We supply drive units for classroom robot kits to one large education-products maker, which reopens our prices every January. We need a standard-size continuous rotation hobby servo that turns one robot wheel directly.

1. Volume is 50,000 a year. The price aim is €7.00 delivered, falling by 3% a year.
2. It turns without end in both directions. At 6 V it gives a stall torque of 1.0 N m and a free speed of 55 to 70 rpm, and draws no more than 12 W stalled.
3. In use it drives at 0.3 N m for a minute, then rests for a minute. Children will stall it for a few seconds at a time.
4. The wheel puts 10 N sideways on the output, 10 mm beyond the shaft's tip.
5. It drops into a plate opening of 41.5 x 20.6 mm, lead end first, and is held by M4 screws on 49.5 x 10 mm. The output axis lies 10.3 mm from the opening's middle, toward the lead end. There is 30 mm of depth behind the plate's face.
6. Our wheel takes a 25-tooth servo spline, 5.9 mm over the teeth and 5.25 mm at the roots, with an M3 screw. Its hub reaches back to 12.5 mm from the plate's face, and the shaft's tip stands at 15.9 mm.
7. Supply is 4.8 to 6 V. Command pulses of 500 to 2,500 microseconds come every 20 ms, and 1,500 means stop. A teacher must be able to adjust the stop point without opening the case.
8. The lead is at least 250 mm long and ends in a three-way 2.54 mm socket, in the order ground, supply, signal.
9. It works in dry rooms with ordinary dust, at -15 to 70 °C.
10. Mass is at most 65 g.
11. A school technician must be able to open it with a screwdriver and change a gear.

The designer's answer:

**What 12 W can turn**

At 6 V, 12 W is 2 A. Without a current limit, motor and driver together would need at least 3 ohm; the controller holds the motor to 2 A, so the winding can have less. The opening leaves a body about 20 mm wide, and with 1.2 mm walls a 17 mm motor is about the largest that fits. A carbon-brush, iron-core motor of 17 x 20 mm with 2.3 ohm gives 5.8 mN m at 2 A and 15,000 rpm free. A coreless motor would waste less, but the price aim rules it out.

In an 18 mm can the same torque per ampere would take 2.9 ohm. The lead's 0.08 ohm would then leave about 0.97 N m at the output, and a winding at 70 °C, with a fifth more resistance, about 0.8 N m. With 12 mm of armature core in place of about 10, a sixth fewer turns of thicker wire do: 2.9 x (10/12)² x 22/20 = 2.2 ohm, as half a turn grows from about 20 to 22 mm. At 2.3 ohm, the hot winding with driver, lead and current sensor comes to 2.3 x 1.2 + 0.2 = 2.96 ohm, which still passes 2 A.

I expect 0.72 efficiency from the gears. The ratio must then be 1.0 / (0.0058 x 0.72) = 239, and 15,000 rpm less 1% for the driver, divided by 239, gives 62 rpm. One ratio serves both targets, the torque with nothing to spare.

**Four meshes on two pins**

Three meshes would need about 6.2 to 1 each. At module 0.5, a last wheel with 56 teeth would be 28 mm across, wider than the body. The largest that fits has 33 teeth and is 17.2 mm over its tips, about 0.2 mm from the cover's walls. So there are four meshes: 9:50, 9:38, 10:37 and 12:33, or 238.7 to 1.

A planetary train in line with the output would also give the ratio, but it needs about a dozen planets with their carriers, which the price won't bear.

With each intermediate gear on its own pin in a row, the third pin would stand 19.75 mm from mid-length, beyond the inner wall at 19.2 mm. Gears A and C therefore share a centre pin, and gear B stands on an end pin. Every mesh then has one gear on the centre pin, so both mouldings that hold the gears are measured from its seats.

The end pin falls almost over the motor's shaft. A hood on the deck bridges the motor pinion and holds the pin's foot, and gear B's hollow hub covers the hood. The pin stands 0.55 mm beyond the motor's axis. Directly over the axis, the clearance cut for wheel A would break into the pin's hole; here 0.5 mm of wall remains.

**Metal, and which metal**

At stall the last mesh carries 1.0 N m / 8.25 mm = 121 N. Over a 4.7 mm face at module 0.5 that is 52 MPa, or roughly 210 MPa at a tooth root with the load on one tip. That is several times what acetal stands, so the gears are metal.

Brass rod yields at about 310 MPa, so it takes 210 MPa at a stall, and driving at 0.3 N m puts only 63 MPa on it. The output gear is the largest turned gear, so quick cutting helps the price most there. Wheel C sees 53 N on 2.0 mm at module 0.4, about 270 MPa by the same rule. That is too near brass's yield, so it is steel. Wheels A and B carry less and are brass.

Pinions A, B and C are 42CrMo4, bought quenched and tempered and not hardened afterwards, so their reamed bores stay true. The motor pinion is free-cutting steel. All are turned and hobbed, and each compound gear is a pinion pressed into a wheel. The spline's teeth are finer than our smallest hob, module 0.3. It is therefore turned from rod drawn with the 25 teeth and pressed into the output gear.

**Holding the output and the pins**

The output runs in two ball bearings, 8.2 mm apart between centres. At stall, with the wheel's 10 N added in each bearing's worst direction, the lower one takes about 132 N and the upper one 47 N. A plain plastic seat would rub without end on glass-filled material.

The lower bearing sits on a stub above a pedestal of the middle case. At the pedestal's foot, 132 N x 5.15 mm over a 20 mm³ section modulus gives 34 MPa, ignoring its ribs.

The centre pin takes both tooth forces of gear C, with about 107 N at its upper end. On 2 x 1.8 mm of plastic that would be 30 MPa, so a 4 mm brass bush at each end halves it. The end pin's upper seat carries about 43 N, or 12 MPa, and needs none. Bending of the centre pin is about 450 N mm / 0.785 mm³ = 570 MPa, under half the yield of hardened bearing steel.

**A case that stacks to 28.4 mm**

Behind the plate, the floor takes 1.0 mm, the board's parts 1.6, the board 0.8 and the motor 20. The deck starts at 23.4 mm and the flange rests on the plate at 28.4 mm.

At 50,000 a year the three case pieces are injection moulded, in PBT with 30% glass. Nylon swells with the moisture in room air, which would shift the gear centres. Walls have 0.55° of draft, and the features are shaped along the opening direction, so none of the three needs a slide.

Four 2 x 32 mm screws, made to that length, enter from below, pass the middle case and reach 5.1 mm into the top cover, where they form their own threads. One set of screws closes all three pieces, without inserts. Their heads lie 0.3 mm inside the base.

**Stopping at 1,500 microseconds**

The board lies flat under the motor, with the motor's tabs soldered into it and a peg at its far end. A small controller times the pulses and drives four MOSFETs. A trimmer sets the stop point, and a screwdriver reaches it through a 2.6 mm hole in the base.

A 0.02 ohm resistor between the MOSFETs and ground senses the motor's current. The controller reads it through an amplifier and holds the current to 2 A, a limit set on each board when it is tested. It also switches the motor off when a stall lasts.

The flat lead leaves through a TPE grommet at the lower seam, which the case squeezes by a quarter onto the wires. No wire passes the gears.

Motor, bearings, pins, screws, trimmer and plug are bought. The label is die-cut PET film.

**Everything drops in straight**

At the bench, pinions go into wheels, and the spline and lower bearing into the output gear. The bushes are pressed in hot, so their bosses yield and don't crack. Each bearing is pressed by its outer ring and slides at its inner ring, so no pressing force passes the balls.

The motor goes up into the deck and is glued, then the board with its lead is soldered on. The pins follow from above, then gear A, gear B, the output and gear C, then the top cover. The bottom cover and screws close it.

For a gear change, the four screws come out and the top cover lifts off.

**Check against the brief**

- Stall torque: not shown, as 0.0058 x 238.7 x 0.72 = 1.0 N m leaves no margin on an expected efficiency. With 6 V at the plug and the winding at 70 °C, 6 / 2.96 = 2.03 A could flow and 2 A is needed, but warm magnets give less torque. Before release the ratio has to rise, as far as 55 rpm allows, or the motor's torque per ampere. The motor's maker has to confirm the winding. To be tested are the gear efficiency and the torque of a motor that has been driving in a 70 °C room, as its winding is hotter still and its magnets weaken.
- Endless turning: met, as nothing stops the output gear. Free speed: to be tested, 62 rpm before the gears' drag.
- Power: open. The controller holds the motor to 2 A, however cold the winding, but at 6 V that can already be 12 W, with a hot winding. The limit's error has to be worked out and the limit set that much lower, and the ratio or the motor has to make up that torque too. Without that limit the motor would take 6² / 2.5 = 14.4 W at room temperature, and more at -15 °C.
- Running at 0.3 N m: to be tested. About 0.73 A heats the winding with 0.73² x 2.3 = 1.2 W. Steel flanks between gears B and C see about 760 MPa, near this steel's limit, and the brass output flanks about 500 MPa, so wear needs a life test. A stall raises both 1.8 times; that has to be worked out against each metal first, and the output gear made of steel if brass can't stand it. There is no thermal cut-out, and a long stall would burn the motor. The controller therefore switches the bridge off after a few seconds of stall, short stalls in a row added up, and keeps it off until the motor has cooled; a heating test at 70 °C has to set both times.
- Wheel load: the pedestal's 34 MPa leaves out the sharp corner at its foot, which needs a radius, and has yet to be set against the moulding's strength and creep at 70 °C; the lower bearing's 132 N is to be confirmed against its static rating.
- Opening: the body fits, at 40.8 x 20.1 mm; tilting the lead's boot through is to be tested. Screw pattern and axis: met, at 49.5 x 10 mm and 10.3 mm. Depth: met, 28.4 mm with the 20 mm motor.
- Wheel fit: met. The boss ends at 12.1 mm, 0.4 mm short of the hub, and the tip stands at 15.9 mm.
- Supply, pulses and stop point: trimmer access is met; running down to 4.8 V and the controller's program are to be tested.
- Lead: met, about 290 mm, with the socket asked for.
- Temperature and dust: to be tested, above all the motor at 70 °C. Shaft and seams have no seals, which suits dry rooms only.
- Mass: met by addition, about 59 g.
- Opening and gear change: met for every gear but the motor pinion. The motor is glued and soldered, so it and its pinion aren't a school repair; the buyer has to say whether that will do.
- Volume: moulding, bar turning and hobbing suit 50,000 a year; capacity is to be confirmed.
- Price: not costed. Parts, assembly and freight have to be priced against €7.00 and its 3% yearly fall before release. The iron-core motor, brass gears, plain greased gear bores and single set of screws serve it.

Two more trade-offs remain. The output's seats lie in two mouldings, so the two moulds' core pins must be corrected as a pair. Backlash at the wheel is an estimated 1.6°, acceptable for driving but not for positioning.

design.py (build123d, millimetres) builds the pieces and their assembly, and ends with product, the parts list, where each made piece names the folder of its shop programs. Its other words: bodies: what moves as one, the first standing still; joins: how the copies of a body hold; joints: a tree, each at 0 in the pose drawn; holds_by: the pair that keeps a setting, or hand, or load; couples: gears, screws, belts and cables; cables: drawn only; order: each copy with the way it comes from, and how far; show: about six seconds of the product at work; yearly: how many are made in a year; spec: the ratings, loads, sizes and flows of such a product; drives: what moves each axis; tolerances: datums, sizes and fits that matter, by piece. Part 1 of 2:

FILE: design.py
"""Standard-size continuous rotation servo: a three-piece moulded case, a brushed motor, four metal spur meshes and a driver board."""

import math
from collections import namedtuple

from build123d import *


# ---- Case ----
LENGTH, WIDTH, HEIGHT = 40.84, 20.14, 40.5  # length and width at the lower seam
CORNER = 1.2
DRAFT = 0.55
SHUT_DRAFT = 3.5  # where steel shuts on steel
EDGE, COVE = 0.25, 0.2  # outside edge radius, and the blend at the foot of the platform and the boss
ROOT_R, BLEND_R = 0.3, 0.6  # inside corners
LEAD_IN = 0.3
SEAM_LOW, SEAM_TOP = 5.8, 28.4
SEAM_BEVEL = 0.1
WALL, COVER_WALL = 1.2, 1.0
SKIRT, LAP_PLAY = 0.85, 0.1  # the middle case's rim outside the bottom cover's lip
PILOT_PLAY = 0.02  # a side, between the lips and the top cover
SCREW_X, SCREW_Y = 18, 7.75
POST_R = 2.0
SCREW_HOLE, PILOT, PILOT_DEPTH = 2.2, 1.7, 6

# ---- Axes, all on y = 0 ----
OUTPUT_X = 10.3
Mesh = namedtuple("Mesh", "module pinion wheel shift face backlash")  # the wheel's teeth are thinned by the backlash
MESH_A = Mesh(0.3, 9, 50, 0.35, 1.0, 0.08)  # motor to gear A, at the finest hob's module
MESH_B = Mesh(0.4, 9, 38, 0.35, 1.2, 0.08)  # gear A to gear B
MESH_C = Mesh(0.4, 10, 37, 0.4, 2.0, 0.07)  # gear B to gear C
MESH_OUT = Mesh(0.5, 12, 33, 0.3, 4.7, 0.06)  # gear C to the output
PRESSURE_ANGLE = 20
CENTRE_X = OUTPUT_X - MESH_OUT.module * (MESH_OUT.pinion + MESH_OUT.wheel) / 2
MOTOR_X = CENTRE_X - MESH_A.module * (MESH_A.pinion + MESH_A.wheel) / 2
END_X = CENTRE_X - MESH_B.module * (MESH_B.pinion + MESH_B.wheel) / 2  # the end pin stands beyond the motor's axis, so that gear A drops past its socket

# ---- Top cover ----
SHOULDER_Z, ROOF_Z, PLATFORM_Z, FRAME_Z, STEP_Z = 36.2, 36.6, 38.4, 38.8, 39.6
ROOF_INSET = 0.3
PLATFORM_X, PLATFORM_W, PLATFORM_D = -14.4, 17.6, 18.7
PLATFORM_WALL = 0.85
SWELL_X, SWELL_D = -10.7, 12  # the arc at the motor end
FRAME_X, TONGUE_D = -1.1, 4
STEP_D, BOSS_D, SHAFT_HOLE = 13, 11, 6.3
LABEL_L, LABEL_W, LABEL_T, LABEL_R = 10.8, 15.6, 0.2, 0.5
LABEL_X = (PLATFORM_X + FRAME_X) / 2
LABEL_PLAY, LABEL_Z = 0.15, FRAME_Z - 0.25
FLANGE_L, FLANGE_W, FLANGE_T, FLANGE_R = 54.2, 18.5, 2.4, 1.0
MOUNT_X, MOUNT_Y, MOUNT_D, MOUNT_SLOT = 49.5, 10, 4.3, 2.8  # the hole pattern of standard-size servos
MOUNT_R = 0.4  # the mouths of the slots
RIB_T, RIB_H = 1.1, 1.2
SEAT_D, SEAT_Z = 12.4, 36.6  # ring round the upper bearing
SOCKET_D, BUSH_BOSS_D = 3.8, 6.2  # bosses round the end pin and round the centre pin's bushes

# ---- Middle case ----
DECK_Z, DECK_T = 24.6, 1.2
LIP_T, LIP_H = 0.9, 0.9
LIP_GAP, LIP_OUTPUT_GAP = 2.8, 3.4  # the lips end this far short of the screws and gear pins, and of the output's axis
HOOD_D, HOOD_ROOM_Z, HOOD_Z, SOCKET_Z = 7, 26.9, 28, 30.4
PASS_GAP, WALL_GAP = 0.2, 0.3  # between a wheel's tips and the end pin's sockets, and the walls
PEDESTAL_D, PEDESTAL_CORE, PEDESTAL_RIB_Z = 5.9, 2.8, 27.9
INNER_RIB = 0.8
CRADLE_X, CRADLE_H, CRADLE_PLAY = 5.5, 9, 0.15  # curved wall beside the motor and its gap for glue
PEG_D, PEG_H, PEG_PLAY = 1.5, 1.2, 0.1  # one peg clocks the motor, another the board
MOTOR_PEG, BOARD_PEG = (MOTOR_X - 5.5, 0), (13, 4.8)
STAY_W, STAY_T = 3.2, 1.2  # the cross-shaped stay that the board lies on

# ---- Bottom cover ----
FLOOR, TRAY_WALL = 1.0, 1.35
BEVEL_Z, BEVEL_INSET = 2.3, 1.3
RECESS_H, RECESS_R = 1.5, 2.1
LAP_H, LEDGE_GAP = 0.8, 0.2
TRIM_HOLE = 2.6  # a screwdriver reaches the potentiometer through it

# ---- Gear train: heights and fits ----
PIN_D, CENTRE_PIN_L, END_PIN_L = 2, 14.6, 9.8
PIN_BORE, PIN_SLIP, PIN_PLAY = 2.03, 0.02, 0.2  # the gears' reamed bores, which pressing closes by up to 0.02; room round the end pin in its sockets, and over both pins
BUSH_D, BUSH_BORE, BUSH_L, BUSH_PROUD = 4, 2.01, 1.8, 0.15  # brass seats of the centre pin, whose faces take the gears' thrust
PRESS, PINION_PRESS, PLASTIC_PRESS = 0.03, 0.035, 0.07  # the spline's stem in its gear; a pinion in its wheel; a hot bush in a moulding
END_PLAY, FACE_GAP = 0.25, 0.5  # of the gears on their pins; between wheels that overlap
BREAK, MOUTH, NOSE_R = 0.1, 0.15, 0.2  # edge break, lead-in of small bores, and inside radius of turned pieces
BORE_A, BORE_B, BORE_C = 2.8, 25.4 / 8, 4.5  # seats of the pinions
GEAR_A_Z = DECK_Z - DECK_T + BUSH_L + MESH_A.face + BREAK  # each gear's height is that of its pinion's shoulder
OUTPUT_Z = GEAR_A_Z + MESH_B.face + 2 * FACE_GAP
GEAR_B_Z = OUTPUT_Z + MESH_OUT.face
GEAR_C_Z = GEAR_B_Z + FACE_GAP
PIN_BOSS_Z = GEAR_C_Z + MESH_C.face + END_PLAY
CENTRE_PIN_Z, END_PIN_Z = DECK_Z - DECK_T, HOOD_Z
SPIGOT_A, SPIGOT_B, SPIGOT_C = MESH_A.face + BREAK, GEAR_B_Z - SOCKET_Z, MESH_C.face
FACE_M, FACE_A, FACE_B, FACE_C = 1.4, OUTPUT_Z - GEAR_A_Z, MESH_C.face + FACE_GAP, GEAR_C_Z - OUTPUT_Z  # the pinions' face widths
HUB_D, HUB_ROOM_D = 10, 7.8  # gear B's hollow hub
HUB_H, HUB_WEB = GEAR_B_Z - GEAR_A_Z - FACE_GAP, SPIGOT_B - 2 * BREAK

# ---- Output shaft and its bearings ----
Bearing = namedtuple("Bearing", "bore outside width")
UPPER, LOWER = Bearing(6, 10, 2.5), Bearing(5, 9, 2.5)  # open MR106 and MR95
UPPER_Z, OUTPUT_PLAY = 36.7, 0.2
BEARING_PRESS, STUB_SLIP = 0.006, 0.04  # the lower bearing is pressed into the gear and slides on the deck's stub
SEAT_PRESS, SHAFT_SLIP = 0.03, 0.012  # the upper one is pressed into the cover and slides on the shaft
SHOULDER_D, RELIEF, RELIEF_D, COVER_RELIEF_D = 6.7, 0.4, 8, 8.6
SPLINE_D, SPLINE_ROOT, SPLINE_TEETH, SPLINE_V = 5.9, 5.25, 25, 90  # 25T servo horn spline, with straight-flanked V grooves
SPLINE_Z, TOP_Z, SPLINE_NOSE = 40.9, 44.3, 0.6  # the spline is cut from drawn rod and pressed into the gear, since no hob is as fine
SPLINE_NECK_D, SPLINE_NECK_L = 5.5, 0.5
STEM_PILOT, STEM_D, STEM_SLIP = 4.5, 4, 0.02  # the spline's stem is piloted in the shaft's thin end and pressed in below the bearing
STEM_L, STEM_PILOT_L, PILOT_BORE_L = 9.3, 4.2, 4.7  # the pressed part has a straight knurl, drawn as a plain band
THREAD_D, THREAD_PITCH, THREAD_L, CORE_L = 3, 0.5, 6, 7.5  # for the M3 horn screw
THREAD_CORE, DRILL_POINT = THREAD_D - THREAD_PITCH, 140

# ---- Motor, potentiometer, board ----
MOTOR_D, MOTOR_L, MOTOR_CAP, MOTOR_Z = 17, 20, 1.5, DECK_Z - DECK_T
NOSE_D, NOSE_H, TAIL_H = 5, 1.5, 1.0  # the nose is a push fit in the deck
SHAFT_D, SHAFT_L = 1, 3.1
KNURL_D = 1.08  # over the crests of the shaft's straight knurl, which is drawn as a plain band
TAB_Y, TAB_W, TAB_T, TAB_L = 6.3, 1.2, 0.3, 1.6
POT = (10.5, -4)  # a 3 mm trimmer on the board
POT_L, POT_W, POT_BASE, POT_H, POT_ROTOR_D = 3.8, 3.6, 0.6, 1.2, 3
BOARD_X0, BOARD_X1, BOARD_W, BOARD_T, BOARD_R = -18.6, 17.4, 16.6, 0.8, 0.6
BOARD_NOTCH_X, BOARD_NOTCH_Y = 15.5, 5.3
BOARD_Z = MOTOR_Z - MOTOR_L  # its bare side lies on the motor, its parts face down
TAIL_HOLE, TAB_HOLE, WIRE_HOLE = 5.4, 1.5, 0.8
LEAD_PAD_X, LEAD_PAD_PITCH = 14.6, 1.8

# ---- Screws ----
SCREW_D, SCREW_PITCH = 2, 0.6
CASE_SCREW_L, CASE_HEAD_D, HEAD_H = 32, 3.5, 1.2

# ---- Lead ----
WIRE_D = 1.2  # 26 AWG
NECK_W, NECK_H, NECK_L = 5.2, 2.8, 1.5
SLOT_W, SLOT_H, NOTCH_H = 3.5, 1.1, 2.5  # the case squeezes the grommet's rubber by a quarter, onto the lead
COLLAR, COLLAR_T, BOOT_L, BOOT_TAPER = 0.7, 1.0, 4, 3
LEAD_Z = 4.8
LEAD_DROOP = [(29, 0, 4.5, 0, -0.14), (37.5, 1.2, 2.6, 14, -0.24), (50, 4.5, WIRE_D / 2, 10, 0)]  # x, y, z, heading, slope
LEAD_COIL = [(115, -10), (25, -180), (23, -180), (21, -180), (8, -100)]  # radius and angle of each arc of the 300 mm lead
LEAD_FAN = 7  # the wires part over this length before the plug
PLUG_L, PLUG_W, PLUG_T, PLUG_PITCH = 14, 7.9, 2.6, 2.54  # three-way servo socket for 0.64 square pins

UP = (Align.CENTER, Align.CENTER, Align.MIN)
DOWN = (Align.CENTER, Align.CENTER, Align.MAX)


def lean(height, angle=DRAFT):
    """How far a drafted wall moves in over a height."""
    return height * math.tan(math.radians(angle))


TOP_INSET = lean(SEAM_TOP - SEAM_LOW)  # the case narrows toward the upper seam


# ---- Sketches that several pieces share ----
def outline(z, inset=0.0):
    """The case's outline at a height, moved in by inset."""
    with BuildSketch(Plane.XY.offset(z)) as plan:
        RectangleRounded(LENGTH - 2 * inset, WIDTH - 2 * inset, max(CORNER - inset, 0.4))
    return plan.sketch


def corners(z, radius):
    """The four corners of the case, rounded about the screws."""
    size = 12
    with BuildSketch(Plane.XY.offset(z)) as plan:
        with GridLocations(2 * (SCREW_X - radius) + size, 2 * (SCREW_Y - radius) + size, 2, 2):
            RectangleRounded(size, size, radius)
    return plan.sketch


def between_posts(z, inset, radius, blend=0.0):
    """The outline less the four screw posts; blend rounds the corners where a post meets a wall."""
    with BuildSketch(Plane.XY.offset(z)) as plan:
        add(outline(0, inset))
        add(corners(0, radius), mode=Mode.SUBTRACT)
        if blend:
            fillet([v for v in plan.vertices() if abs(v.X) > LENGTH / 2 - inset - 0.01 or abs(v.Y) > WIDTH / 2 - inset - 0.01], blend)
    return plan.sketch


def room(plan, depth):
    """What a core takes out: drafted from its plan, with a round edge at its far end."""
    with BuildPart() as core:
        extrude(plan, depth)
        draft(core.faces().sort_by(Axis.Z)[1:-1], Plane.XY.offset(plan.bounding_box().min.Z), math.copysign(DRAFT, depth))
        fillet(core.faces().sort_by(Axis.Z)[-1 if depth > 0 else 0].edges(), ROOT_R)
    return core.part


def discs(z, diameter, *places):
    """Circles at a height, each place an (x, y)."""
    with BuildSketch(Plane.XY.offset(z)) as plan:
        with Locations(*places):
            Circle(diameter / 2)
    return plan.sketch


def platform(z, inset=0.0):
    """The raised top over the gears."""
    with BuildSketch(Plane.XY.offset(z)) as plan:
        with Locations((PLATFORM_X + inset, 0)):
            RectangleRounded(OUTPUT_X - PLATFORM_X - inset, PLATFORM_W - 2 * inset, 0.5, align=(Align.MIN, Align.CENTER))
        with Locations((OUTPUT_X, 0)):
            Circle(PLATFORM_D / 2 - inset)
        with Locations((SWELL_X, 0)):
            Circle(SWELL_D / 2 - inset)
    return plan.sketch


def tip_diameter(module, teeth, shift):
    return module * (teeth + 2 + 2 * shift)


def pinion_d(mesh):
    return tip_diameter(mesh.module, mesh.pinion, mesh.shift)


def wheel_d(mesh):
    return tip_diameter(mesh.module, mesh.wheel, -mesh.shift)


def tooth_gaps(z, module, teeth, shift, backlash, tip):
    """The gaps between involute teeth, cut a little past the tip circle; a tooth points along +x."""
    pressure = math.radians(PRESSURE_ANGLE)
    base, root, out = module * teeth / 2 * math.cos(pressure), module * (teeth / 2 - 1.25 + shift), tip / 2 + 0.05 * module
    thick = module * (math.pi / 2 + 2 * shift * math.tan(pressure)) - backlash

    def flank(radius, side):
        roll = math.acos(min(base / radius, 1))
        half = math.pi / teeth - thick / (module * teeth) - (math.tan(pressure) - pressure) + (math.tan(roll) - roll)
        return radius * math.cos(half), side * radius * math.sin(half)

    foot = root + module / 5  # below it the root is round
    start = max(base, foot)
    radii = [start + (out - start) * share for share in (0, 0.08, 0.25, 0.55, 1)]
    with BuildSketch() as gap:
        with BuildLine():
            for side in (1, -1):
                Spline(*[flank(radius, side) for radius in radii])
                if foot < base:
                    Line(flank(foot, side), flank(base, side))
            ThreePointArc(flank(foot, 1), (root, 0), flank(foot, -1))
            ThreePointArc(flank(out, 1), (out, 0), flank(out, -1))
        make_face()
    with BuildSketch(Plane.XY.offset(z)) as gaps:
        with PolarLocations(0, teeth, start_angle=180 / teeth):
            add(gap.sketch)
    return gaps.sketch


def pinion_gaps(z, mesh):
    return tooth_gaps(z, mesh.module, mesh.pinion, mesh.shift, 0, pinion_d(mesh))


def wheel_gaps(z, mesh):
    return tooth_gaps(z, mesh.module, mesh.wheel, -mesh.shift, mesh.backlash, wheel_d(mesh))


def serration():
    """Corners of the spline's zigzag, root and crest in turn; the crests lie outside the shaft, which leaves a land on each tooth."""
    half_v, half_pitch = math.radians(SPLINE_V / 2), math.pi / SPLINE_TEETH
    radii = SPLINE_ROOT / 2, SPLINE_ROOT / 2 * math.sin(half_v) / math.sin(half_v - half_pitch)
    return [(radii[k % 2] * math.cos(k * half_pitch), radii[k % 2] * math.sin(k * half_pitch)) for k in range(2 * SPLINE_TEETH)]


def section(points):
    """Half a section through a round piece, from (radius, z) points."""
    with BuildSketch(Plane.XZ) as half:
        Polygon(*points, align=None)
    return half.sketch


def rim_at(part, z):
    """The outer edges of a piece's flat faces at a height."""
    return [edge for face in part.faces().filter_by(Plane.XY) if abs(face.center().Z - z) < 1e-4 for edge in face.outer_wire().edges()]


def round_edge(part, x, z, diameter, y=0):
    """The circular edge of about that diameter round (x, y) at a height."""
    return [edge for edge in part.edges().filter_by(GeomType.CIRCLE) if (edge.arc_center - Vector(x, y, z)).length < 1e-3 and abs(edge.radius - diameter / 2) < 0.09]


SCREWS = [(x, y) for x in (-SCREW_X, SCREW_X) for y in (-SCREW_Y, SCREW_Y)]
MOUNTS = [(x * MOUNT_X / 2, y * MOUNT_Y / 2) for x in (-1, 1) for y in (-1, 1)]
OUTPUT, CENTRE, END, MOTOR = (OUTPUT_X, 0), (CENTRE_X, 0), (END_X, 0), (MOTOR_X, 0)


# ---- Case pieces ----
def make_top_cover():
    ceiling, seat_top = PLATFORM_Z - COVER_WALL, UPPER_Z + UPPER.width
    with BuildPart() as cover:
        # Skirt and roof
        extrude(outline(SEAM_TOP, TOP_INSET), SHOULDER_Z - SEAM_TOP, taper=DRAFT)
        chamfer(rim_at(cover, SEAM_TOP), SEAM_BEVEL)
        fillet(rim_at(cover, SHOULDER_Z), EDGE)
        extrude(outline(SHOULDER_Z, lean(SHOULDER_Z - SEAM_LOW) + ROOF_INSET), ROOF_Z - SHOULDER_Z, taper=DRAFT)
        fillet(rim_at(cover, ROOF_Z), EDGE)

        # Platform, with the frame of the label and its tongue over the centre pin
        extrude(platform(SHOULDER_Z), PLATFORM_Z - SHOULDER_Z, taper=DRAFT)
        fillet([edge for edge in rim_at(cover, PLATFORM_Z) if not PLATFORM_X - EDGE < edge.center().X < PLATFORM_X + 1], EDGE)
        with BuildSketch(Plane.XY.offset(SHOULDER_Z)):
            with Locations((LABEL_X, 0)):
                RectangleRounded(FRAME_X - PLATFORM_X, PLATFORM_W, 0.5)
            with Locations((FRAME_X - EDGE, 0)):
                Circle(TONGUE_D / 2)
        extrude(amount=FRAME_Z - SHOULDER_Z, taper=DRAFT)
        fillet(rim_at(cover, FRAME_Z), EDGE)
        with BuildSketch(Plane.XY.offset(LABEL_Z)):
            with Locations((LABEL_X, 0)):
                RectangleRounded(LABEL_L + 2 * LABEL_PLAY, LABEL_W + 2 * LABEL_PLAY, LABEL_R + LABEL_PLAY)
        extrude(amount=FRAME_Z - LABEL_Z, mode=Mode.SUBTRACT)

        # Stepped boss
        for diameter, low, high in ((STEP_D, PLATFORM_Z, STEP_Z), (BOSS_D, STEP_Z, HEIGHT)):
            extrude(discs(low, diameter, OUTPUT), high - low, taper=DRAFT)
            fillet(round_edge(cover, OUTPUT_X, high, diameter), EDGE)
            fillet(round_edge(cover, OUTPUT_X, low, diameter), COVE)

        # Blend at the foot of the platform, up to where its round meets the roof's edge
        fillet([edge for edge in cover.edges() if abs(edge.center().Z - ROOF_Z) < 1e-3 and edge.bounding_box().max.X < OUTPUT_X - 1
                and edge.center().X > SWELL_X - SWELL_D / 2 - EDGE and abs(edge.center().Y) < PLATFORM_W / 2 + BREAK], COVE)

        # Mounting flanges with their ribs and open holes
        add(flanges())

        # Gear room, with a post in each corner
        add(room(between_posts(SEAM_TOP, TOP_INSET + COVER_WALL, POST_R, BLEND_R), ROOF_Z - COVER_WALL - SEAM_TOP), mode=Mode.SUBTRACT)
        add(room(platform(ROOF_Z - COVER_WALL, PLATFORM_WALL), PLATFORM_Z - ROOF_Z), mode=Mode.SUBTRACT)
        extrude(discs(SEAM_TOP, PILOT, *SCREWS), PILOT_DEPTH, mode=Mode.SUBTRACT)
        for x, y in SCREWS:
            chamfer(round_edge(cover, x, SEAM_TOP, PILOT, y), LEAD_IN)

        # Seat of the upper bearing; its shoulder touches the outer ring only
        extrude(discs(ceiling, SEAT_D, OUTPUT), SEAT_Z - ceiling, taper=DRAFT)
        for diameter, top in ((UPPER.outside - SEAT_PRESS, seat_top), (COVER_RELIEF_D, seat_top + RELIEF), (SHAFT_HOLE, HEIGHT)):
            extrude(discs(SEAT_Z, diameter, OUTPUT), top - SEAT_Z, mode=Mode.SUBTRACT)
        chamfer(round_edge(cover, OUTPUT_X, SEAT_Z, UPPER.outside), LEAD_IN)

        # Socket of the end pin; its boss gives way to wheel C
        extrude(discs(ceiling, SOCKET_D, END), PIN_BOSS_Z - ceiling, taper=DRAFT)
        extrude(discs(PIN_BOSS_Z, wheel_d(MESH_C) + 2 * PASS_GAP, CENTRE), RELIEF, mode=Mode.SUBTRACT)
        extrude(discs(PIN_BOSS_Z, PIN_D + PIN_SLIP, END), END_PIN_Z + END_PIN_L + PIN_PLAY - PIN_BOSS_Z, mode=Mode.SUBTRACT)
        chamfer(round_edge(cover, END_X, PIN_BOSS_Z, PIN_D), MOUTH)

        # Seat of the centre pin's bush, and room for the pin's end under the tongue
        extrude(discs(ceiling, BUSH_BOSS_D, CENTRE), PIN_BOSS_Z + BUSH_PROUD - ceiling, taper=DRAFT)
        for diameter, top in ((BUSH_D - PLASTIC_PRESS, PIN_BOSS_Z + BUSH_L), (PIN_D + PIN_PLAY, CENTRE_PIN_Z + CENTRE_PIN_L + PIN_PLAY)):
            extrude(discs(PIN_BOSS_Z, diameter, CENTRE), top - PIN_BOSS_Z, mode=Mode.SUBTRACT)
        chamfer(round_edge(cover, CENTRE_X, PIN_BOSS_Z + BUSH_PROUD, BUSH_D), MOUTH)
    return cover.part


def flanges():
    """Both mounting flanges as one plate through the top cover."""
    top = SEAM_TOP + FLANGE_T
    with BuildPart() as plate:
        with BuildSketch(Plane.XY.offset(SEAM_TOP)):
            RectangleRounded(FLANGE_L, FLANGE_W, FLANGE_R)
        extrude(amount=FLANGE_T, taper=DRAFT)
        with Locations(*[(x, y, SEAM_TOP) for x, y in MOUNTS]):
            Cone(MOUNT_D / 2, MOUNT_D / 2 + lean(FLANGE_T), FLANGE_T, align=UP, mode=Mode.SUBTRACT)
        with BuildSketch(Plane.XY.offset(top)):
            with GridLocations(FLANGE_L, MOUNT_Y, 2, 2):
                Rectangle(FLANGE_L - MOUNT_X, MOUNT_SLOT)
        extrude(amount=-FLANGE_T, taper=DRAFT, mode=Mode.SUBTRACT)
        fillet([edge for edge in plate.edges() if edge.bounding_box().size.Z > FLANGE_T / 2 and abs(edge.center().X) > FLANGE_L / 2 - BREAK
                and abs(abs(edge.center().Y) - MOUNT_Y / 2) < MOUNT_D / 2], MOUNT_R)
        fillet(rim_at(plate, top), EDGE)
        wall, tip = LENGTH / 2 - TOP_INSET - EDGE, FLANGE_L / 2 - EDGE - lean(FLANGE_T)
        with BuildSketch(Plane.XZ):
            Polygon((-tip, top), (tip, top), (wall, top + RIB_H), (-wall, top + RIB_H), align=None)
        extrude(amount=RIB_T / 2, both=True)
        root = LENGTH / 2 - lean(top - SEAM_LOW) - 0.02  # just inside the wall
        with BuildSketch(Plane.XZ):
            with Locations((0, top)):
                Rectangle(2 * (root + ROOT_R), ROOT_R, align=(Align.CENTER, Align.MIN))
            with Locations(*[(side * (root + ROOT_R), top + ROOT_R) for side in (-1, 1)]):
                Circle(ROOT_R, mode=Mode.SUBTRACT)
        extrude(amount=WIDTH / 2 - CORNER - EDGE, both=True)  # blends the flanges into the walls
    return plate.part


def hood_room():
    """The room round the motor's nose and pinion."""
    bore = NOSE_D / 2
    return section([(0, MOTOR_Z), (bore + LEAD_IN, MOTOR_Z), (bore, MOTOR_Z + LEAD_IN), (bore, DECK_Z),
                    (bore - lean(HOOD_ROOM_Z - DECK_Z, SHUT_DRAFT), HOOD_ROOM_Z), (0, HOOD_ROOM_Z)])


def deck(inset):
    """The sunken deck's outline, at the top of the lips."""
    with BuildSketch(Plane.XY.offset(SEAM_TOP + LIP_H)) as plan:
        add(outline(0, inset))
        with Locations(*SCREWS):
            Circle(POST_R, mode=Mode.SUBTRACT)
        for place, mesh, gap in ((CENTRE, MESH_A, 2 * WALL_GAP), (END, MESH_B, WALL_GAP + BREAK), (OUTPUT, MESH_OUT, WALL_GAP)):
            with Locations(place):
                Circle(wheel_d(mesh) / 2 + gap)
        fillet(plan.vertices(), BLEND_R)
    return plan.sketch


def make_middle_case():
    under, middle = DECK_Z - DECK_T, (SEAM_LOW + SEAM_TOP) / 2
    lip_out = TOP_INSET + COVER_WALL + PILOT_PLAY
    with BuildPart() as case:
        # Walls and posts, open below, with the rebate for the bottom cover
        extrude(outline(SEAM_LOW), SEAM_TOP - SEAM_LOW, taper=DRAFT)
        chamfer(rim_at(case, SEAM_LOW) + rim_at(case, SEAM_TOP), SEAM_BEVEL)
        add(room(between_posts(SEAM_LOW, WALL, POST_R + 0.1, BLEND_R), under - SEAM_LOW), mode=Mode.SUBTRACT)
        extrude(between_posts(SEAM_LOW, SKIRT, POST_R + 0.1), LAP_H + 0.2, taper=DRAFT, mode=Mode.SUBTRACT)
        for face in (SEAM_LOW, SEAM_TOP):
            with Locations(*[(x, y, min(face, middle)) for x, y in SCREWS]):
                ends = (SCREW_HOLE / 2 + lean(middle - SEAM_LOW), SCREW_HOLE / 2)
                Cone(*(ends if face < middle else ends[::-1]), middle - SEAM_LOW, align=UP, mode=Mode.SUBTRACT)

        # Lips that pilot the top cover, and the sunken deck inside them; both give way to the wheels
        with BuildSketch(Plane.XY.offset(SEAM_TOP)):
            Rectangle(2 * (SCREW_X - LIP_GAP), WIDTH - 2 * lip_out)
            Rectangle(LENGTH - 2 * lip_out, 2 * (SCREW_Y - LIP_GAP))
            with Locations(CENTRE, END):
                Rectangle(2 * LIP_GAP, WIDTH, mode=Mode.SUBTRACT)
            with Locations(OUTPUT):
                Rectangle(2 * LIP_OUTPUT_GAP, WIDTH, mode=Mode.SUBTRACT)
            Rectangle(LENGTH, 2 * LIP_OUTPUT_GAP, mode=Mode.SUBTRACT)
        extrude(amount=LIP_H, taper=DRAFT)
        chamfer(rim_at(case, SEAM_TOP + LIP_H), LEAD_IN)
        add(room(deck(lip_out + LIP_T), DECK_Z - SEAM_TOP - LIP_H), mode=Mode.SUBTRACT)

        # The motor seats on the deck: a peg clocks it, and a curved wall steadies the can
        extrude(discs(under, PEG_D, MOTOR_PEG), LEAD_IN - PEG_H)
        chamfer(rim_at(case, under + LEAD_IN - PEG_H), LEAD_IN)
        with BuildSketch(Plane.XY.offset(under)):
            with Locations(MOTOR):
                Circle(MOTOR_D / 2 + CRADLE_PLAY + COVER_WALL)
            with Locations((MOTOR_X + CRADLE_X, 0)):
                Rectangle(COVER_WALL, WIDTH - WALL, align=(Align.MIN, Align.CENTER))
                Rectangle(LENGTH, LENGTH, align=(Align.MAX, Align.CENTER), mode=Mode.SUBTRACT)
            with Locations(MOTOR):
                Circle(MOTOR_D / 2 + CRADLE_PLAY, mode=Mode.SUBTRACT)
        extrude(amount=-CRADLE_H, taper=DRAFT)

        # Hood over the motor pinion: it carries the end pin, and gives way to wheel A
        with BuildPart():
            extrude(discs(DECK_Z, HOOD_D, END), HOOD_Z - DECK_Z, taper=DRAFT)
            extrude(discs(HOOD_Z, SOCKET_D, END), SOCKET_Z - HOOD_Z, taper=DRAFT)
            extrude(discs(SOCKET_Z, wheel_d(MESH_A) + 2 * PASS_GAP, CENTRE), DECK_Z - SOCKET_Z, taper=DRAFT, mode=Mode.SUBTRACT)
        revolve(hood_room().moved(Location(MOTOR)), Axis((MOTOR_X, 0, 0), (0, 0, 1)), mode=Mode.SUBTRACT)
        extrude(discs(END_PIN_Z, PIN_D + PIN_SLIP, END), SOCKET_Z - END_PIN_Z, mode=Mode.SUBTRACT)
        chamfer(round_edge(case, END_X, SOCKET_Z, PIN_D), MOUTH)

        # Seat of the centre pin's bush; its floor ends at the motor's can
        mouth = under + BUSH_L - BUSH_PROUD
        extrude(discs(DECK_Z, BUSH_BOSS_D, CENTRE), mouth - DECK_Z, taper=DRAFT)
        with BuildSketch(Plane.XY.offset(under)):
            with Locations(CENTRE):
                Circle(BUSH_BOSS_D / 2)
            with Locations(MOTOR):
                Circle(MOTOR_D / 2 + CRADLE_PLAY + COVER_WALL / 2, mode=Mode.SUBTRACT)
        extrude(amount=-FLOOR)
        extrude(discs(under, BUSH_D - PLASTIC_PRESS, CENTRE), BUSH_L, mode=Mode.SUBTRACT)
        chamfer(round_edge(case, CENTRE_X, mouth, BUSH_D), MOUTH)

        # Pedestal of the lower bearing, ribbed to the walls and cored from below
        extrude(discs(OUTPUT_Z, PEDESTAL_D, OUTPUT), DECK_Z - OUTPUT_Z, taper=-DRAFT)
        with BuildSketch(Plane.XY.offset(PEDESTAL_RIB_Z)):
            with Locations(OUTPUT):
                Rectangle(INNER_RIB, WIDTH - WALL)
                Rectangle((LENGTH - WALL) / 2 - OUTPUT_X, INNER_RIB, align=(Align.MIN, Align.CENTER))
        extrude(amount=DECK_Z - PEDESTAL_RIB_Z, taper=-DRAFT)
        stub_top = OUTPUT_Z + LOWER.width
        extrude(discs(OUTPUT_Z, LOWER.bore - STUB_SLIP, OUTPUT), LOWER.width)
        chamfer(round_edge(case, OUTPUT_X, stub_top, LOWER.bore), LEAD_IN)
        extrude(discs(under, PEDESTAL_CORE, OUTPUT), stub_top - FLOOR - under, taper=DRAFT, mode=Mode.SUBTRACT)

        # Stay and peg of the board's far end
        with BuildSketch(Plane.XY.offset(under)):
            with Locations(BOARD_PEG):
                Rectangle(STAY_W, STAY_T)
                Rectangle(STAY_T, STAY_W)
        extrude(amount=BOARD_Z - under, taper=DRAFT)
        extrude(discs(BOARD_Z, PEG_D, BOARD_PEG), -PEG_H)
        chamfer(rim_at(case, BOARD_Z - PEG_H), LEAD_IN)

        # Upper part of the grommet's notch
        add(notch(SEAM_LOW, LEAD_Z + NOTCH_H / 2), mode=Mode.SUBTRACT)
    return case.part


def make_bottom_cover():
    bevel = lean(SEAM_LOW - BEVEL_Z)
    ledge = BOARD_Z - BOARD_T - LEDGE_GAP
    with BuildPart() as cover:
        # Tray with a bevelled base
        extrude(outline(SEAM_LOW), BEVEL_Z - SEAM_LOW, taper=DRAFT)
        chamfer(rim_at(cover, SEAM_LOW), SEAM_BEVEL)
        loft([outline(BEVEL_Z, bevel), outline(0, BEVEL_INSET)])

        # Lip that laps into the middle case
        extrude(between_posts(SEAM_LOW, SKIRT + LAP_PLAY, POST_R + 0.2), LAP_H, taper=DRAFT)

        # Room for the board, which lies over a ledge in each corner, and for its parts
        extrude(between_posts(SEAM_LOW + LAP_H, TRAY_WALL, POST_R + 0.1), ledge - SEAM_LOW - LAP_H, taper=DRAFT, mode=Mode.SUBTRACT)
        with BuildPart(mode=Mode.SUBTRACT) as well:
            loft([outline(ledge, TRAY_WALL + 0.1), outline(FLOOR, BEVEL_INSET + 0.7)], ruled=True)
            extrude(corners(ledge, RECESS_R + FLOOR), -ledge, taper=-DRAFT, mode=Mode.SUBTRACT)
            fillet(rim_at(well, FLOOR), ROOT_R)

        # Hole under the potentiometer
        extrude(discs(0, TRIM_HOLE, POT), FLOOR, taper=-DRAFT, mode=Mode.SUBTRACT)

        # Screw holes and the recesses for their heads
        extrude(corners(0, RECESS_R), RECESS_H, taper=DRAFT, mode=Mode.SUBTRACT)
        extrude(discs(RECESS_H, SCREW_HOLE, *SCREWS), SEAM_LOW - RECESS_H, taper=-DRAFT, mode=Mode.SUBTRACT)

        # Lower part of the grommet's notch
        add(notch(SEAM_LOW + LAP_H, LEAD_Z - NOTCH_H / 2), mode=Mode.SUBTRACT)
    return cover.part


def notch(mouth, end):
    """The grommet's notch between two heights; it has the neck's width at the seam and narrows toward its end."""
    with BuildPart() as cut:
        with BuildSketch(Plane.XY.offset(mouth)):
            with Locations((LENGTH / 2, 0)):
                Rectangle(2 * (NECK_L + COLLAR_T), NECK_W + 2 * lean(mouth - SEAM_LOW, SHUT_DRAFT))
        extrude(amount=end - mouth, taper=SHUT_DRAFT)
    return cut.part


def make_label():
    with BuildPart() as label:
        with BuildSketch():
            RectangleRounded(LABEL_L, LABEL_W, LABEL_R)
        extrude(amount=LABEL_T)
    return label.part


def make_grommet():
    """The lead runs along x; the case's outer face is x = 0."""
    with BuildPart() as grommet:
        for start, length, grow, taper in ((-NECK_L - COLLAR_T, COLLAR_T, COLLAR, 0), (-NECK_L, NECK_L, 0, 0), (0, COLLAR_T, COLLAR, 0), (COLLAR_T, BOOT_L, 0.2, BOOT_TAPER)):
            with BuildSketch(Plane.YZ.offset(start)):
                RectangleRounded(NECK_W + 2 * grow, NECK_H + 2 * grow, 0.5)
            extrude(amount=length, taper=taper)
        with BuildSketch(Plane.YZ):
            SlotOverall(SLOT_W, SLOT_H)
        extrude(amount=COLLAR_T + BOOT_L, both=True, mode=Mode.SUBTRACT)
    return grommet.part


# ---- Gears ----
def pinion(mesh, face, seat, spigot):
    """A steel pinion: teeth above z = 0, and below it the spigot that is pressed into its wheel."""
    bore, tip, neck = PIN_BORE / 2, pinion_d(mesh) / 2, (seat + PINION_PRESS) / 2
    with BuildPart() as gear:
        revolve(section([(bore, -spigot), (neck - BREAK, -spigot), (neck, 3 * BREAK - spigot), (neck, 0), (tip, 0),
                         (tip, face - LEAD_IN), (tip - LEAD_IN, face), (bore, face)]), Axis.Z)
        chamfer(round_edge(gear, 0, -spigot, PIN_BORE) + round_edge(gear, 0, face, PIN_BORE), MOUTH)
        extrude(pinion_gaps(0, mesh), face, mode=Mode.SUBTRACT)
    return gear.part


def wheel(mesh, seat):
    """A plain wheel below z = 0, where its pinion's shoulder bears."""
    with BuildPart() as gear:
        Cylinder(wheel_d(mesh) / 2, mesh.face, align=DOWN)
        Hole(seat / 2)
        chamfer(round_edge(gear, 0, 0, seat), NOSE_R)
        extrude(wheel_gaps(0, mesh), -mesh.face, mode=Mode.SUBTRACT)
    return gear.part


def make_motor_pinion():
    """The chamfered end, at z = 0, goes onto the shaft first."""
    with BuildPart() as gear:
        Cylinder(pinion_d(MESH_A) / 2, FACE_M, align=UP)
        chamfer(gear.edges().sort_by(Axis.Z)[0], BREAK)
        Hole(SHAFT_D / 2)
        chamfer(round_edge(gear, 0, 0, SHAFT_D), MOUTH)
        extrude(pinion_gaps(0, MESH_A), FACE_M, mode=Mode.SUBTRACT)
    return gear.part


def make_pin_bush():
    """Both ends are alike."""
    with BuildPart() as bush:
        Cylinder(BUSH_D / 2, BUSH_L, align=UP)
        Hole(BUSH_BORE / 2)
        chamfer(bush.edges().filter_by(GeomType.CIRCLE), MOUTH)
    return bush.part


def make_pinion_a():
    return pinion(MESH_B, FACE_A, BORE_A, SPIGOT_A)


def make_pinion_b():
    return pinion(MESH_C, FACE_B, BORE_B, SPIGOT_B)


def make_pinion_c():
    return pinion(MESH_OUT, FACE_C, BORE_C, SPIGOT_C)


def make_wheel_a():
    return wheel(MESH_A, BORE_A)


def make_wheel_b():
    bore, hub, room, tip, rim = BORE_B / 2, HUB_D / 2, HUB_ROOM_D / 2, wheel_d(MESH_B) / 2, MESH_B.face - HUB_H
    with BuildPart() as gear:
        revolve(section([(bore, -HUB_WEB), (room, -HUB_WEB), (room, -HUB_H), (tip, -HUB_H), (tip, rim), (hub, rim),
                         (hub, -LEAD_IN), (hub - LEAD_IN, 0), (bore + NOSE_R, 0), (bore, -NOSE_R)]), Axis.Z)
        fillet(round_edge(gear, 0, rim, HUB_D) + round_edge(gear, 0, -HUB_WEB, HUB_ROOM_D), NOSE_R)
        extrude(wheel_gaps(-HUB_H, MESH_B), MESH_B.face, mode=Mode.SUBTRACT)
    return gear.part


def make_wheel_c():
    return wheel(MESH_C, BORE_C)


def make_output_gear():
    top, shoulder, seat_end, floor = SPLINE_Z - OUTPUT_Z, UPPER_Z - OUTPUT_PLAY - OUTPUT_Z, UPPER_Z - OUTPUT_Z + UPPER.width, LOWER.width + RELIEF
    tip, recess, seat, collar = wheel_d(MESH_OUT) / 2, (LOWER.outside - BEARING_PRESS) / 2, (UPPER.bore - SHAFT_SLIP) / 2, SPLINE_D / 2
    bore, pilot = STEM_D / 2, STEM_PILOT / 2
    with BuildPart() as gear:
        revolve(section([(bore, floor), (RELIEF_D / 2, floor), (RELIEF_D / 2, LOWER.width), (recess, LOWER.width), (recess, LEAD_IN), (recess + LEAD_IN, 0),
                         (tip - BREAK, 0), (tip, BREAK), (tip, MESH_OUT.face - BREAK), (tip - BREAK, MESH_OUT.face), (SHOULDER_D / 2, MESH_OUT.face),
                         (SHOULDER_D / 2, shoulder), (seat, shoulder), (seat, seat_end), (collar, seat_end + LEAD_IN), (collar, top - BREAK), (collar - BREAK, top),
                         (pilot + MOUTH, top), (pilot, top - MOUTH), (pilot, top - PILOT_BORE_L), (bore, top - PILOT_BORE_L - (pilot - bore))]), Axis.Z)
        fillet(round_edge(gear, 0, MESH_OUT.face, SHOULDER_D), NOSE_R)
        extrude(wheel_gaps(0, MESH_OUT), MESH_OUT.face, mode=Mode.SUBTRACT)
    return gear.part


def make_spline():
    """Its shoulder, at z = 0, seats on the end of the output gear's shaft."""
    top, crest, neck = TOP_Z - SPLINE_Z, SPLINE_D / 2, SPLINE_NECK_D / 2
    pilot, stem = (STEM_PILOT - STEM_SLIP) / 2, (STEM_D + PRESS) / 2
    core, point = THREAD_CORE / 2, THREAD_CORE / 2 / math.tan(math.radians(DRILL_POINT / 2))
    with BuildPart() as spline:
        revolve(section([(0, -STEM_L), (stem - BREAK, -STEM_L), (stem, 3 * BREAK - STEM_L), (stem, -STEM_PILOT_L - (pilot - stem)), (pilot, -STEM_PILOT_L), (pilot, 0),
                         (neck, 0), (neck, SPLINE_NECK_L), (crest, SPLINE_NECK_L), (crest, top), (0, top)]), Axis.Z)
        fillet(round_edge(spline, 0, top, SPLINE_D), SPLINE_NOSE)
        with BuildSketch(Plane.XY.offset(top)):
            Circle(SPLINE_D)
            Polygon(*serration(), align=None, mode=Mode.SUBTRACT)
        extrude(amount=-top, mode=Mode.SUBTRACT)

        # Blind thread for the horn screw
        revolve(section([(0, top), (THREAD_D / 2, top), (THREAD_D / 2, top - THREAD_L), (core, top - THREAD_L), (core, top - CORE_L), (0, top - CORE_L - point)]),
                Axis.Z, mode=Mode.SUBTRACT)
        chamfer(round_edge(spline, 0, top, THREAD_D), BREAK)
    return spline.part


# ---- Board ----
TAB_PADS = [(MOTOR_X, y) for y in (-TAB_Y, TAB_Y)]
LEAD_PADS = [(LEAD_PAD_X, k * LEAD_PAD_PITCH) for k in (-1, 0, 1)]


def make_board():
    """Parts side up; it is turned over about x to go in."""
    with BuildPart() as board:
        with BuildSketch() as plan:
            with Locations((BOARD_X0, 0)):
                Rectangle(BOARD_X1 - BOARD_X0, 2 * BOARD_NOTCH_Y, align=(Align.MIN, Align.CENTER))
            Rectangle(2 * BOARD_NOTCH_X, BOARD_W)
            fillet(plan.vertices(), BOARD_R)
            for diameter, places in ((TAIL_HOLE, [MOTOR]), (TAB_HOLE, TAB_PADS), (WIRE_HOLE, LEAD_PADS), (PEG_D + 2 * PEG_PLAY, [BOARD_PEG])):
                with Locations(*[(x, -y) for x, y in places]):
                    Circle(diameter / 2, mode=Mode.SUBTRACT)
        extrude(amount=BOARD_T)
    return board.part


# ---- Bought parts ----
def make_motor():
    with BuildPart() as motor:
        Cylinder(MOTOR_D / 2, MOTOR_L - MOTOR_CAP, align=DOWN)
        fillet(motor.edges().sort_by(Axis.Z)[-1], 0.6)
        Cylinder(MOTOR_D / 2 - 0.4, MOTOR_L, align=DOWN)  # brush cap
        Cylinder(NOSE_D / 2, NOSE_H, align=UP)
        chamfer(motor.edges().sort_by(Axis.Z)[-1], LEAD_IN)
        Cylinder(SHAFT_D / 2 + 0.02, 2 * SHAFT_L, mode=Mode.SUBTRACT)
        with Locations((MOTOR_PEG[0] - MOTOR_X, 0)):
            Hole((PEG_D + PEG_PLAY) / 2, PEG_H)  # locating hole in the can's face
        with Locations((0, 0, -MOTOR_L)):
            Cylinder(NOSE_D / 2, TAIL_H, align=DOWN)
            with Locations((0, -TAB_Y), (0, TAB_Y)):
                Box(TAB_W, TAB_T, TAB_L, align=DOWN)
    return motor.part


def make_motor_shaft():
    with BuildPart() as shaft:
        Cylinder(SHAFT_D / 2, 2 * SHAFT_L)
        with Locations((0, 0, SHAFT_L - LEAD_IN)):
            Cylinder(KNURL_D / 2, FACE_M - LEAD_IN, align=DOWN)
        chamfer(shaft.edges().sort_by(Axis.Z)[-1], MOUTH)
    return shaft.part


def make_potentiometer():
    """Its solder side is z = 0."""
    with BuildPart() as pot:
        Box(POT_L, POT_W, POT_BASE, align=UP)
        Hole(POT_ROTOR_D / 6 + 0.02, POT_BASE)
    return pot.part


def make_potentiometer_shaft():
    with BuildPart() as shaft:
        with Locations((0, 0, POT_H)):
            Cylinder(POT_ROTOR_D / 2, POT_H - POT_BASE, align=DOWN)
            Cylinder(POT_ROTOR_D / 6, POT_H - BREAK, align=DOWN)
        with BuildSketch(Plane.XY.offset(POT_H)):  # cross slot
            Rectangle(2.3, 0.5)
            Rectangle(0.5, 2.3)
        extrude(amount=-0.4, mode=Mode.SUBTRACT)
    return shaft.part


def bearing_ring(bearing, outer):
    """One ring of a miniature ball bearing."""
    land = bearing.bore / 2 + (bearing.outside - bearing.bore) / 7
    with BuildPart() as ring:
        Cylinder(bearing.outside / 2 if outer else land, bearing.width, align=UP)
        Hole(land + 0.05 if outer else bearing.bore / 2)  # balls and cage are one band on the outer ring
        chamfer([edge for z in (0, bearing.width) for edge in round_edge(ring, 0, z, bearing.outside if outer else bearing.bore)], BREAK)
        if outer:
            with Locations((0, 0, 0), (0, 0, bearing.width)):
                Cylinder((bearing.outside + bearing.bore) / 2 - land, 0.4, mode=Mode.SUBTRACT)  # the cage lies below the faces
    return ring.part


def make_upper_inner_ring():
    return bearing_ring(UPPER, False)


def make_upper_outer_ring():
    return bearing_ring(UPPER, True)


def make_lower_inner_ring():
    return bearing_ring(LOWER, False)


def make_lower_outer_ring():
    return bearing_ring(LOWER, True)


def gear_pin(length):
    with BuildPart() as pin:
        Cylinder(PIN_D / 2, length, align=UP)
        chamfer(pin.edges().filter_by(GeomType.CIRCLE), LEAD_IN)
    return pin.part


def make_centre_pin():
    return gear_pin(CENTRE_PIN_L)


def make_end_pin():
    return gear_pin(END_PIN_L)


def make_case_screw():
    with BuildPart() as screw:
        Cylinder(CASE_HEAD_D / 2, HEAD_H, align=UP)
        fillet(screw.edges().sort_by(Axis.Z)[-1], 0.75)
        Cylinder(SCREW_D / 2, CASE_SCREW_L, align=DOWN)
        chamfer(screw.edges().sort_by(Axis.Z)[0], LEAD_IN)
        with BuildSketch(Plane.XY.offset(HEAD_H)):
            Rectangle(SCREW_D - 0.1, 0.5)
            Rectangle(0.5, SCREW_D - 0.1)
        extrude(amount=-0.8, mode=Mode.SUBTRACT)
    return screw.part


def make_plug():
    """The wires enter at x = 0, the pins at the far end."""
    with BuildPart() as plug:
        Box(PLUG_L, PLUG_W, PLUG_T, align=(Align.MIN, Align.CENTER, Align.MIN))
        chamfer(plug.edges().filter_by(Axis.X).group_by(Axis.Z)[-1], 0.5)  # keys the plug
        with Locations(*[(0, k * PLUG_PITCH, PLUG_T / 2) for k in (-1, 0, 1)]):
            Box(PLUG_L / 4, 1.6, 1.6, mode=Mode.SUBTRACT)
            with Locations((PLUG_L, 0, 0)):
                Box(PLUG_L, 0.9, 0.9, mode=Mode.SUBTRACT)
            with Locations((PLUG_L / 2, 0, PLUG_T / 2)):
                Box(PLUG_L / 4, 1.4, 0.6, mode=Mode.SUBTRACT)  # latch windows
    return plug.part


# ---- The lead's way ----
def lead_stations():
    """The middle wire from the grommet's end to the plug: x, y, z, heading and slope."""
    stations = list(LEAD_DROOP)
    x, y, z, heading, _ = stations[-1]
    for radius, angle in LEAD_COIL:
        steps = math.ceil(abs(angle) / 45)
        for _ in range(steps):
            chord, middle = 2 * radius * math.sin(math.radians(abs(angle) / steps / 2)), math.radians(heading + angle / steps / 2)
            x, y, heading = x + chord * math.cos(middle), y + chord * math.sin(middle), heading + angle / steps
            stations.append((x, y, z, heading, 0))
    return stations + [(x + LEAD_FAN * math.cos(math.radians(heading)), y + LEAD_FAN * math.sin(math.radians(heading)), PLUG_T / 2, heading, 0)]


def lead_wire(k, finish):
    """Wire k (-1, 0 or 1) of the flat lead, from its pad through the grommet into the plug."""
    def beside(x, y, z, heading, slope, pitch):
        along = math.cos(math.radians(heading)), math.sin(math.radians(heading))
        return ["case", [x - k * pitch * along[1], y + k * pitch * along[0], z], [*along, slope]]

    *way, plug = lead_stations()
    inner_end, outer_end = LENGTH / 2 - NECK_L - COLLAR_T, LENGTH / 2 + COLLAR_T + BOOT_L
    run, aside, rise = inner_end - LEAD_PAD_X, k * (WIRE_D - LEAD_PAD_PITCH), LEAD_Z - BOARD_Z - WIRE_D / 2
    way_out = [run ** 2 - aside ** 2 - rise ** 2, 2 * run * aside, 2 * run * rise]  # one arc from the pad to the grommet
    pad = ["case", [LEAD_PAD_X, k * LEAD_PAD_PITCH, BOARD_Z + WIRE_D / 2], [part / math.hypot(*way_out) for part in way_out]]
    grommet = [(x, 0, LEAD_Z, 0, 0) for x in (inner_end, outer_end)]
    return {"d": WIRE_D, "finish": finish, "through": [pad, *[beside(*station, WIRE_D) for station in grommet + way], beside(*plug, PLUG_PITCH)]}


def meshed(mesh, toward):
    """The turn that puts a gap of the wheel toward its pinion, whose tooth points back at it."""
    return toward + 180 / mesh.wheel

if __name__ == "__main__":
    plug_x, plug_y, _, plug_heading, _ = lead_stations()[-1]
    case_screw, pin_bush = make_case_screw(), make_pin_bush()
    assembly = Compound(children=[
        Location((0, 0, 0)) * make_middle_case(),  # Middle case-1
        Location((0, 0, 0)) * make_top_cover(),  # Top cover-1
        Location((0, 0, 0)) * make_bottom_cover(),  # Bottom cover-1
        *[Location((x, y, RECESS_H), (180, 0, 0)) * case_screw for x, y in SCREWS],  # Case screw
        Location((LABEL_X, 0, LABEL_Z)) * make_label(),  # Label-1
        Location((MOTOR_X, 0, MOTOR_Z)) * make_motor(),  # Motor-1
        Location((MOTOR_X, 0, MOTOR_Z)) * make_motor_shaft(),  # Motor shaft-1
        Location((MOTOR_X, 0, MOTOR_Z + SHAFT_L - FACE_M)) * make_motor_pinion(),  # Motor pinion-1
        *[Location((CENTRE_X, 0, z)) * pin_bush for z in (CENTRE_PIN_Z, PIN_BOSS_Z)],  # Pin bush
        Location((CENTRE_X, 0, CENTRE_PIN_Z)) * make_centre_pin(),  # Centre pin-1
        Location((END_X, 0, END_PIN_Z)) * make_end_pin(),  # End pin-1
        Location((CENTRE_X, 0, GEAR_A_Z), (0, 0, meshed(MESH_A, 180))) * make_wheel_a(),  # Wheel A-1
        Location((CENTRE_X, 0, GEAR_A_Z), (0, 0, 180)) * make_pinion_a(),  # Pinion A-1
        Location((END_X, 0, GEAR_B_Z), (0, 0, meshed(MESH_B, 0))) * make_wheel_b(),  # Wheel B-1
        Location((END_X, 0, GEAR_B_Z)) * make_pinion_b(),  # Pinion B-1
        Location((CENTRE_X, 0, GEAR_C_Z), (180, 0, meshed(MESH_C, 180))) * make_wheel_c(),  # Wheel C-1
        Location((CENTRE_X, 0, GEAR_C_Z), (180, 0, 0)) * make_pinion_c(),  # Pinion C-1
        Location((OUTPUT_X, 0, OUTPUT_Z), (0, 0, meshed(MESH_OUT, 180))) * make_output_gear(),  # Output gear-1
        Location((OUTPUT_X, 0, SPLINE_Z)) * make_spline(),  # Spline-1
        Location((OUTPUT_X, 0, UPPER_Z)) * make_upper_inner_ring(),  # Upper bearing inner ring-1
        Location((OUTPUT_X, 0, UPPER_Z)) * make_upper_outer_ring(),  # Upper bearing outer ring-1
        Location((OUTPUT_X, 0, OUTPUT_Z)) * make_lower_inner_ring(),  # Lower bearing inner ring-1
        Location((OUTPUT_X, 0, OUTPUT_Z)) * make_lower_outer_ring(),  # Lower bearing outer ring-1
        Location((*POT, BOARD_Z - BOARD_T), (180, 0, 0)) * make_potentiometer(),  # Potentiometer-1
        Location((*POT, BOARD_Z - BOARD_T), (180, 0, 0)) * make_potentiometer_shaft(),  # Potentiometer shaft-1
        Location((0, 0, BOARD_Z), (180, 0, 0)) * make_board(),  # Board-1
        Location((LENGTH / 2, 0, LEAD_Z)) * make_grommet(),  # Grommet-1
        Location((plug_x, plug_y, 0), (0, 0, plug_heading)) * make_plug(),  # Plug-1
    ])

CASE = {"material": "PBT-GF30", "finish": "#2b2b2d plastic"}
BRASS = {"material": "brass C360", "finish": "brass"}
STEEL = {"material": "alloy steel 42CrMo4", "finish": "steel"}  # quenched and tempered bar, about 30 HRC, so that bores and teeth stay as cut
MOTOR_UNIT = f"brushed DC motor 17 x 20, 6 V, 2.3 ohm, 15000 rpm, 0.0058 N m at 2 A, knurled 1.0 shaft, {KNURL_D} over the crests"
POT_UNIT = "trimmer potentiometer 5k, 3 mm, surface mount, cross slot, Bourns TC33X"
UPPER_UNIT, LOWER_UNIT = "ball bearing MR106 6 x 10 x 2.5, open", "ball bearing MR95 5 x 9 x 2.5, open"
RING = {"material": "steel", "finish": "steel"}
Z = [0, 0, 1]
ABOVE, BELOW = {"from": [0, 0, 1]}, {"from": [0, 0, -1]}
CASE_SCREWS = [f"Case screw-{n}" for n in (1, 2, 3, 4)]
CASE_THREAD = {"male": True, "d": SCREW_D, "pitch": -SCREW_PITCH, "from": [0, 0, 0], "to": [0, 0, -CASE_SCREW_L]}
SEAT_ZONE, SEAT_SIZE, RING_SEAT_SIZE, FACE_PLACE = 0.14, 0.04, 0.05, 0.075  # the closest bands that moulding holds
SEAM_FACE = [SCREW_X - POST_R, WIDTH / 2 - COVER_WALL, SEAM_TOP]
STUB_SIDE = (OUTPUT_X + (LOWER.bore - STUB_SLIP) / 2, 0)


def seat(place, z, size=SEAT_SIZE):
    """A moulded round seat, held in size and place."""
    return {"at": [*place, z], "size": [-size, size], "position": SEAT_ZONE}


def pinion_fit(bore, spigot):
    """A pinion's spigot, which grips its wheel without closing the pinion's bore on the pin."""
    return {"features": [{"at": [(bore + PINION_PRESS) / 2, 0, -spigot / 2], "size": "js7"}]}


def pilot_faces(inset):
    """The four faces on which the top cover and the lips meet."""
    x, y, z = LENGTH / 2 - inset, WIDTH / 2 - inset, SEAM_TOP + LEAD_IN
    return [{"at": at, "place": FACE_PLACE} for side in (-1, 1) for at in ([side * x, LIP_OUTPUT_GAP + 1, z], [(CENTRE_X + OUTPUT_X) / 2, side * y, z])]


product = {
    "name": "Continuous rotation servo, standard size, metal gears",
    "yearly": 50000,
    "pieces": {
        "Middle case": {"folder": "middle_case", **CASE},
        "Top cover": {"folder": "top_cover", **CASE},
        "Bottom cover": {"folder": "bottom_cover", **CASE},
        "Label": {"folder": "label", "material": "PET", "finish": "white plastic"},
        "Grommet": {"folder": "grommet", "material": "TPE", "finish": "black rubber"},
        "Motor pinion": {"folder": "motor_pinion", "material": "free-cutting steel 11SMnPb30", "finish": "steel"},
        "Pin bush": {"folder": "pin_bush", **BRASS},
        "Wheel A": {"folder": "wheel_a", **BRASS},
        "Wheel B": {"folder": "wheel_b", **BRASS},
        "Wheel C": {"folder": "wheel_c", **STEEL},
        "Pinion A": {"folder": "pinion_a", **STEEL},
        "Pinion B": {"folder": "pinion_b", **STEEL},
        "Pinion C": {"folder": "pinion_c", **STEEL},
        "Output gear": {"folder": "output_gear", **BRASS},
        "Spline": {"folder": "spline", **BRASS},
        "Board": {"folder": "board", "material": "FR4", "finish": "green"},
        "Motor": {"bought": MOTOR_UNIT, "material": "steel", "finish": "zinc steel", "grams": 19.8},
        "Motor shaft": {"bought": MOTOR_UNIT, "material": "steel", "finish": "steel", "grams": 0.04},
        "Potentiometer": {"bought": POT_UNIT, "material": "ceramic", "finish": "white plastic", "grams": 0.03},
        "Potentiometer shaft": {"bought": POT_UNIT, "material": "steel", "finish": "steel", "grams": 0.01},
        "Upper bearing inner ring": {"bought": UPPER_UNIT, **RING, "grams": 0.2},
        "Upper bearing outer ring": {"bought": UPPER_UNIT, **RING, "grams": 0.4},
        "Lower bearing inner ring": {"bought": LOWER_UNIT, **RING, "grams": 0.18},
        "Lower bearing outer ring": {"bought": LOWER_UNIT, **RING, "grams": 0.34},
        "Centre pin": {"bought": "gear pin 2 h5 x 14.6, bearing steel, hardened and ground", "material": "steel", "finish": "steel", "grams": 0.36},
        "End pin": {"bought": "needle roller 2 x 9.8, DIN 5402-3, hardened and ground", "material": "steel", "finish": "steel", "grams": 0.24},
        "Case screw": {"bought": "thread-forming screw for plastics 2 x 32, cross pan head, nickel plated", "material": "steel", "finish": "nickel", "grams": 0.75, "threads": [CASE_THREAD]},
        "Plug": {"bought": "servo plug, three-way socket 2.54 mm, 3 A, crimped contacts", "material": "PA6", "finish": "black plastic", "grams": 0.5},
    },
    "bodies": {
        "case": ["Middle case-1"],
        "output": ["Output gear-1", "Spline-1", "Upper bearing inner ring-1", "Lower bearing outer ring-1"],
        "gear C": ["Wheel C-1", "Pinion C-1"],
        "gear B": ["Wheel B-1", "Pinion B-1"],
        "gear A": ["Wheel A-1", "Pinion A-1"],
        "rotor": ["Motor shaft-1", "Motor pinion-1"],
        "wiper": ["Potentiometer shaft-1"],
    },
    "joins": [
        ["Motor pinion-1", "Motor shaft-1", "press"],
        ["Pinion A-1", "Wheel A-1", "press"],
        ["Pinion B-1", "Wheel B-1", "press"],
        ["Pinion C-1", "Wheel C-1", "press"],
        ["Spline-1", "Output gear-1", "press"],
        ["Pin bush-1", "Middle case-1", "press"],
        ["Pin bush-2", "Top cover-1", "press"],
        ["Upper bearing outer ring-1", "Top cover-1", "press"],
        ["Lower bearing outer ring-1", "Output gear-1", "press"],
        ["Motor-1", "Middle case-1", "glue"],
        ["Board-1", "Motor-1", "solder"],
        ["Potentiometer-1", "Board-1", "solder"],
        ["Label-1", "Top cover-1", "glue"],
    ],
    "joints": [
        {"name": "output", "type": "hinge", "on": "case", "moves": "output", "at": [OUTPUT_X, 0, UPPER_Z], "axis": Z},
        {"name": "gear C", "type": "hinge", "on": "case", "moves": "gear C", "at": [CENTRE_X, 0, GEAR_C_Z], "axis": Z},
        {"name": "gear B", "type": "hinge", "on": "case", "moves": "gear B", "at": [END_X, 0, GEAR_B_Z], "axis": Z},
        {"name": "gear A", "type": "hinge", "on": "case", "moves": "gear A", "at": [CENTRE_X, 0, GEAR_A_Z], "axis": Z},
        {"name": "rotor", "type": "hinge", "on": "case", "moves": "rotor", "at": [MOTOR_X, 0, MOTOR_Z], "axis": Z},
        {"name": "neutral trim", "type": "hinge", "on": "case", "moves": "wiper", "at": [*POT, BOARD_Z - BOARD_T], "axis": Z, "range": [-110, 110],
         "holds_by": ["Potentiometer shaft-1", "Potentiometer-1"]},  # set by a small screwdriver through the bottom cover, held by the unit's own friction
    ],
    "couples": [
        {"follows": "gear C", "drive": "output", "ratio": -MESH_OUT.wheel / MESH_OUT.pinion, "between": ["Pinion C-1", "Output gear-1"]},
        {"follows": "gear B", "drive": "gear C", "ratio": -MESH_C.wheel / MESH_C.pinion, "between": ["Pinion B-1", "Wheel C-1"]},
        {"follows": "gear A", "drive": "gear B", "ratio": -MESH_B.wheel / MESH_B.pinion, "between": ["Pinion A-1", "Wheel B-1"]},
        {"follows": "rotor", "drive": "gear A", "ratio": -MESH_A.wheel / MESH_A.pinion, "between": ["Motor pinion-1", "Wheel A-1"]},
    ],
    # The controller holds the stalled motor to 2 A: 0.0058 N m x 238.7 x 0.72 efficiency gives 1.0 N m, a third of it lasting.
    # 15000 rpm, less 1% for the bridge, / 238.7 gives 62 rpm without load.
    "drives": [{"joint": "output", "by": ["Motor-1", "Motor shaft-1"], "rated": 0.33, "peak": 1.0, "speed": 372, "brake": False}],
    # Rail VCC: 4.8 to 6 V from the receiver, 0.73 A at 0.3 N m and at most 2 A stalled; red wire to J1.2, brown wire (ground) to J1.1.
    # Rail +3V3: 3.3 V, 6 mA, from the regulator U2, for the controller U1 and the potentiometer.
    # Command: pulses of 500 to 2500 microseconds; orange wire to J1.3, then to U1, which times them.
    # Motor: H-bridge Q1 to Q4 (30 V, 4 A), pulsed by U1 through the interlocked level shifters Q5 and Q6; the motor's two tabs are soldered into the board at M1.
    # Current: R1, 0.02 ohm, between the bridge and ground; U1 reads it through an amplifier, holds the motor to 2 A and switches the bridge off when a stall lasts.
    # Potentiometer: RV1, on the board, sets the neutral pulse; its wiper goes to an analog input of U1.
    # There is no brake, encoder, fan or stop button; the bridge is switched off when the pulses cease.
    # Each wire ends at its pad; the stripped end that is soldered into the hole isn't drawn
    "cables": [lead_wire(-1, "#6b3f2e plastic"), lead_wire(0, "#d5281e plastic"), lead_wire(1, "#f07a28 plastic")],
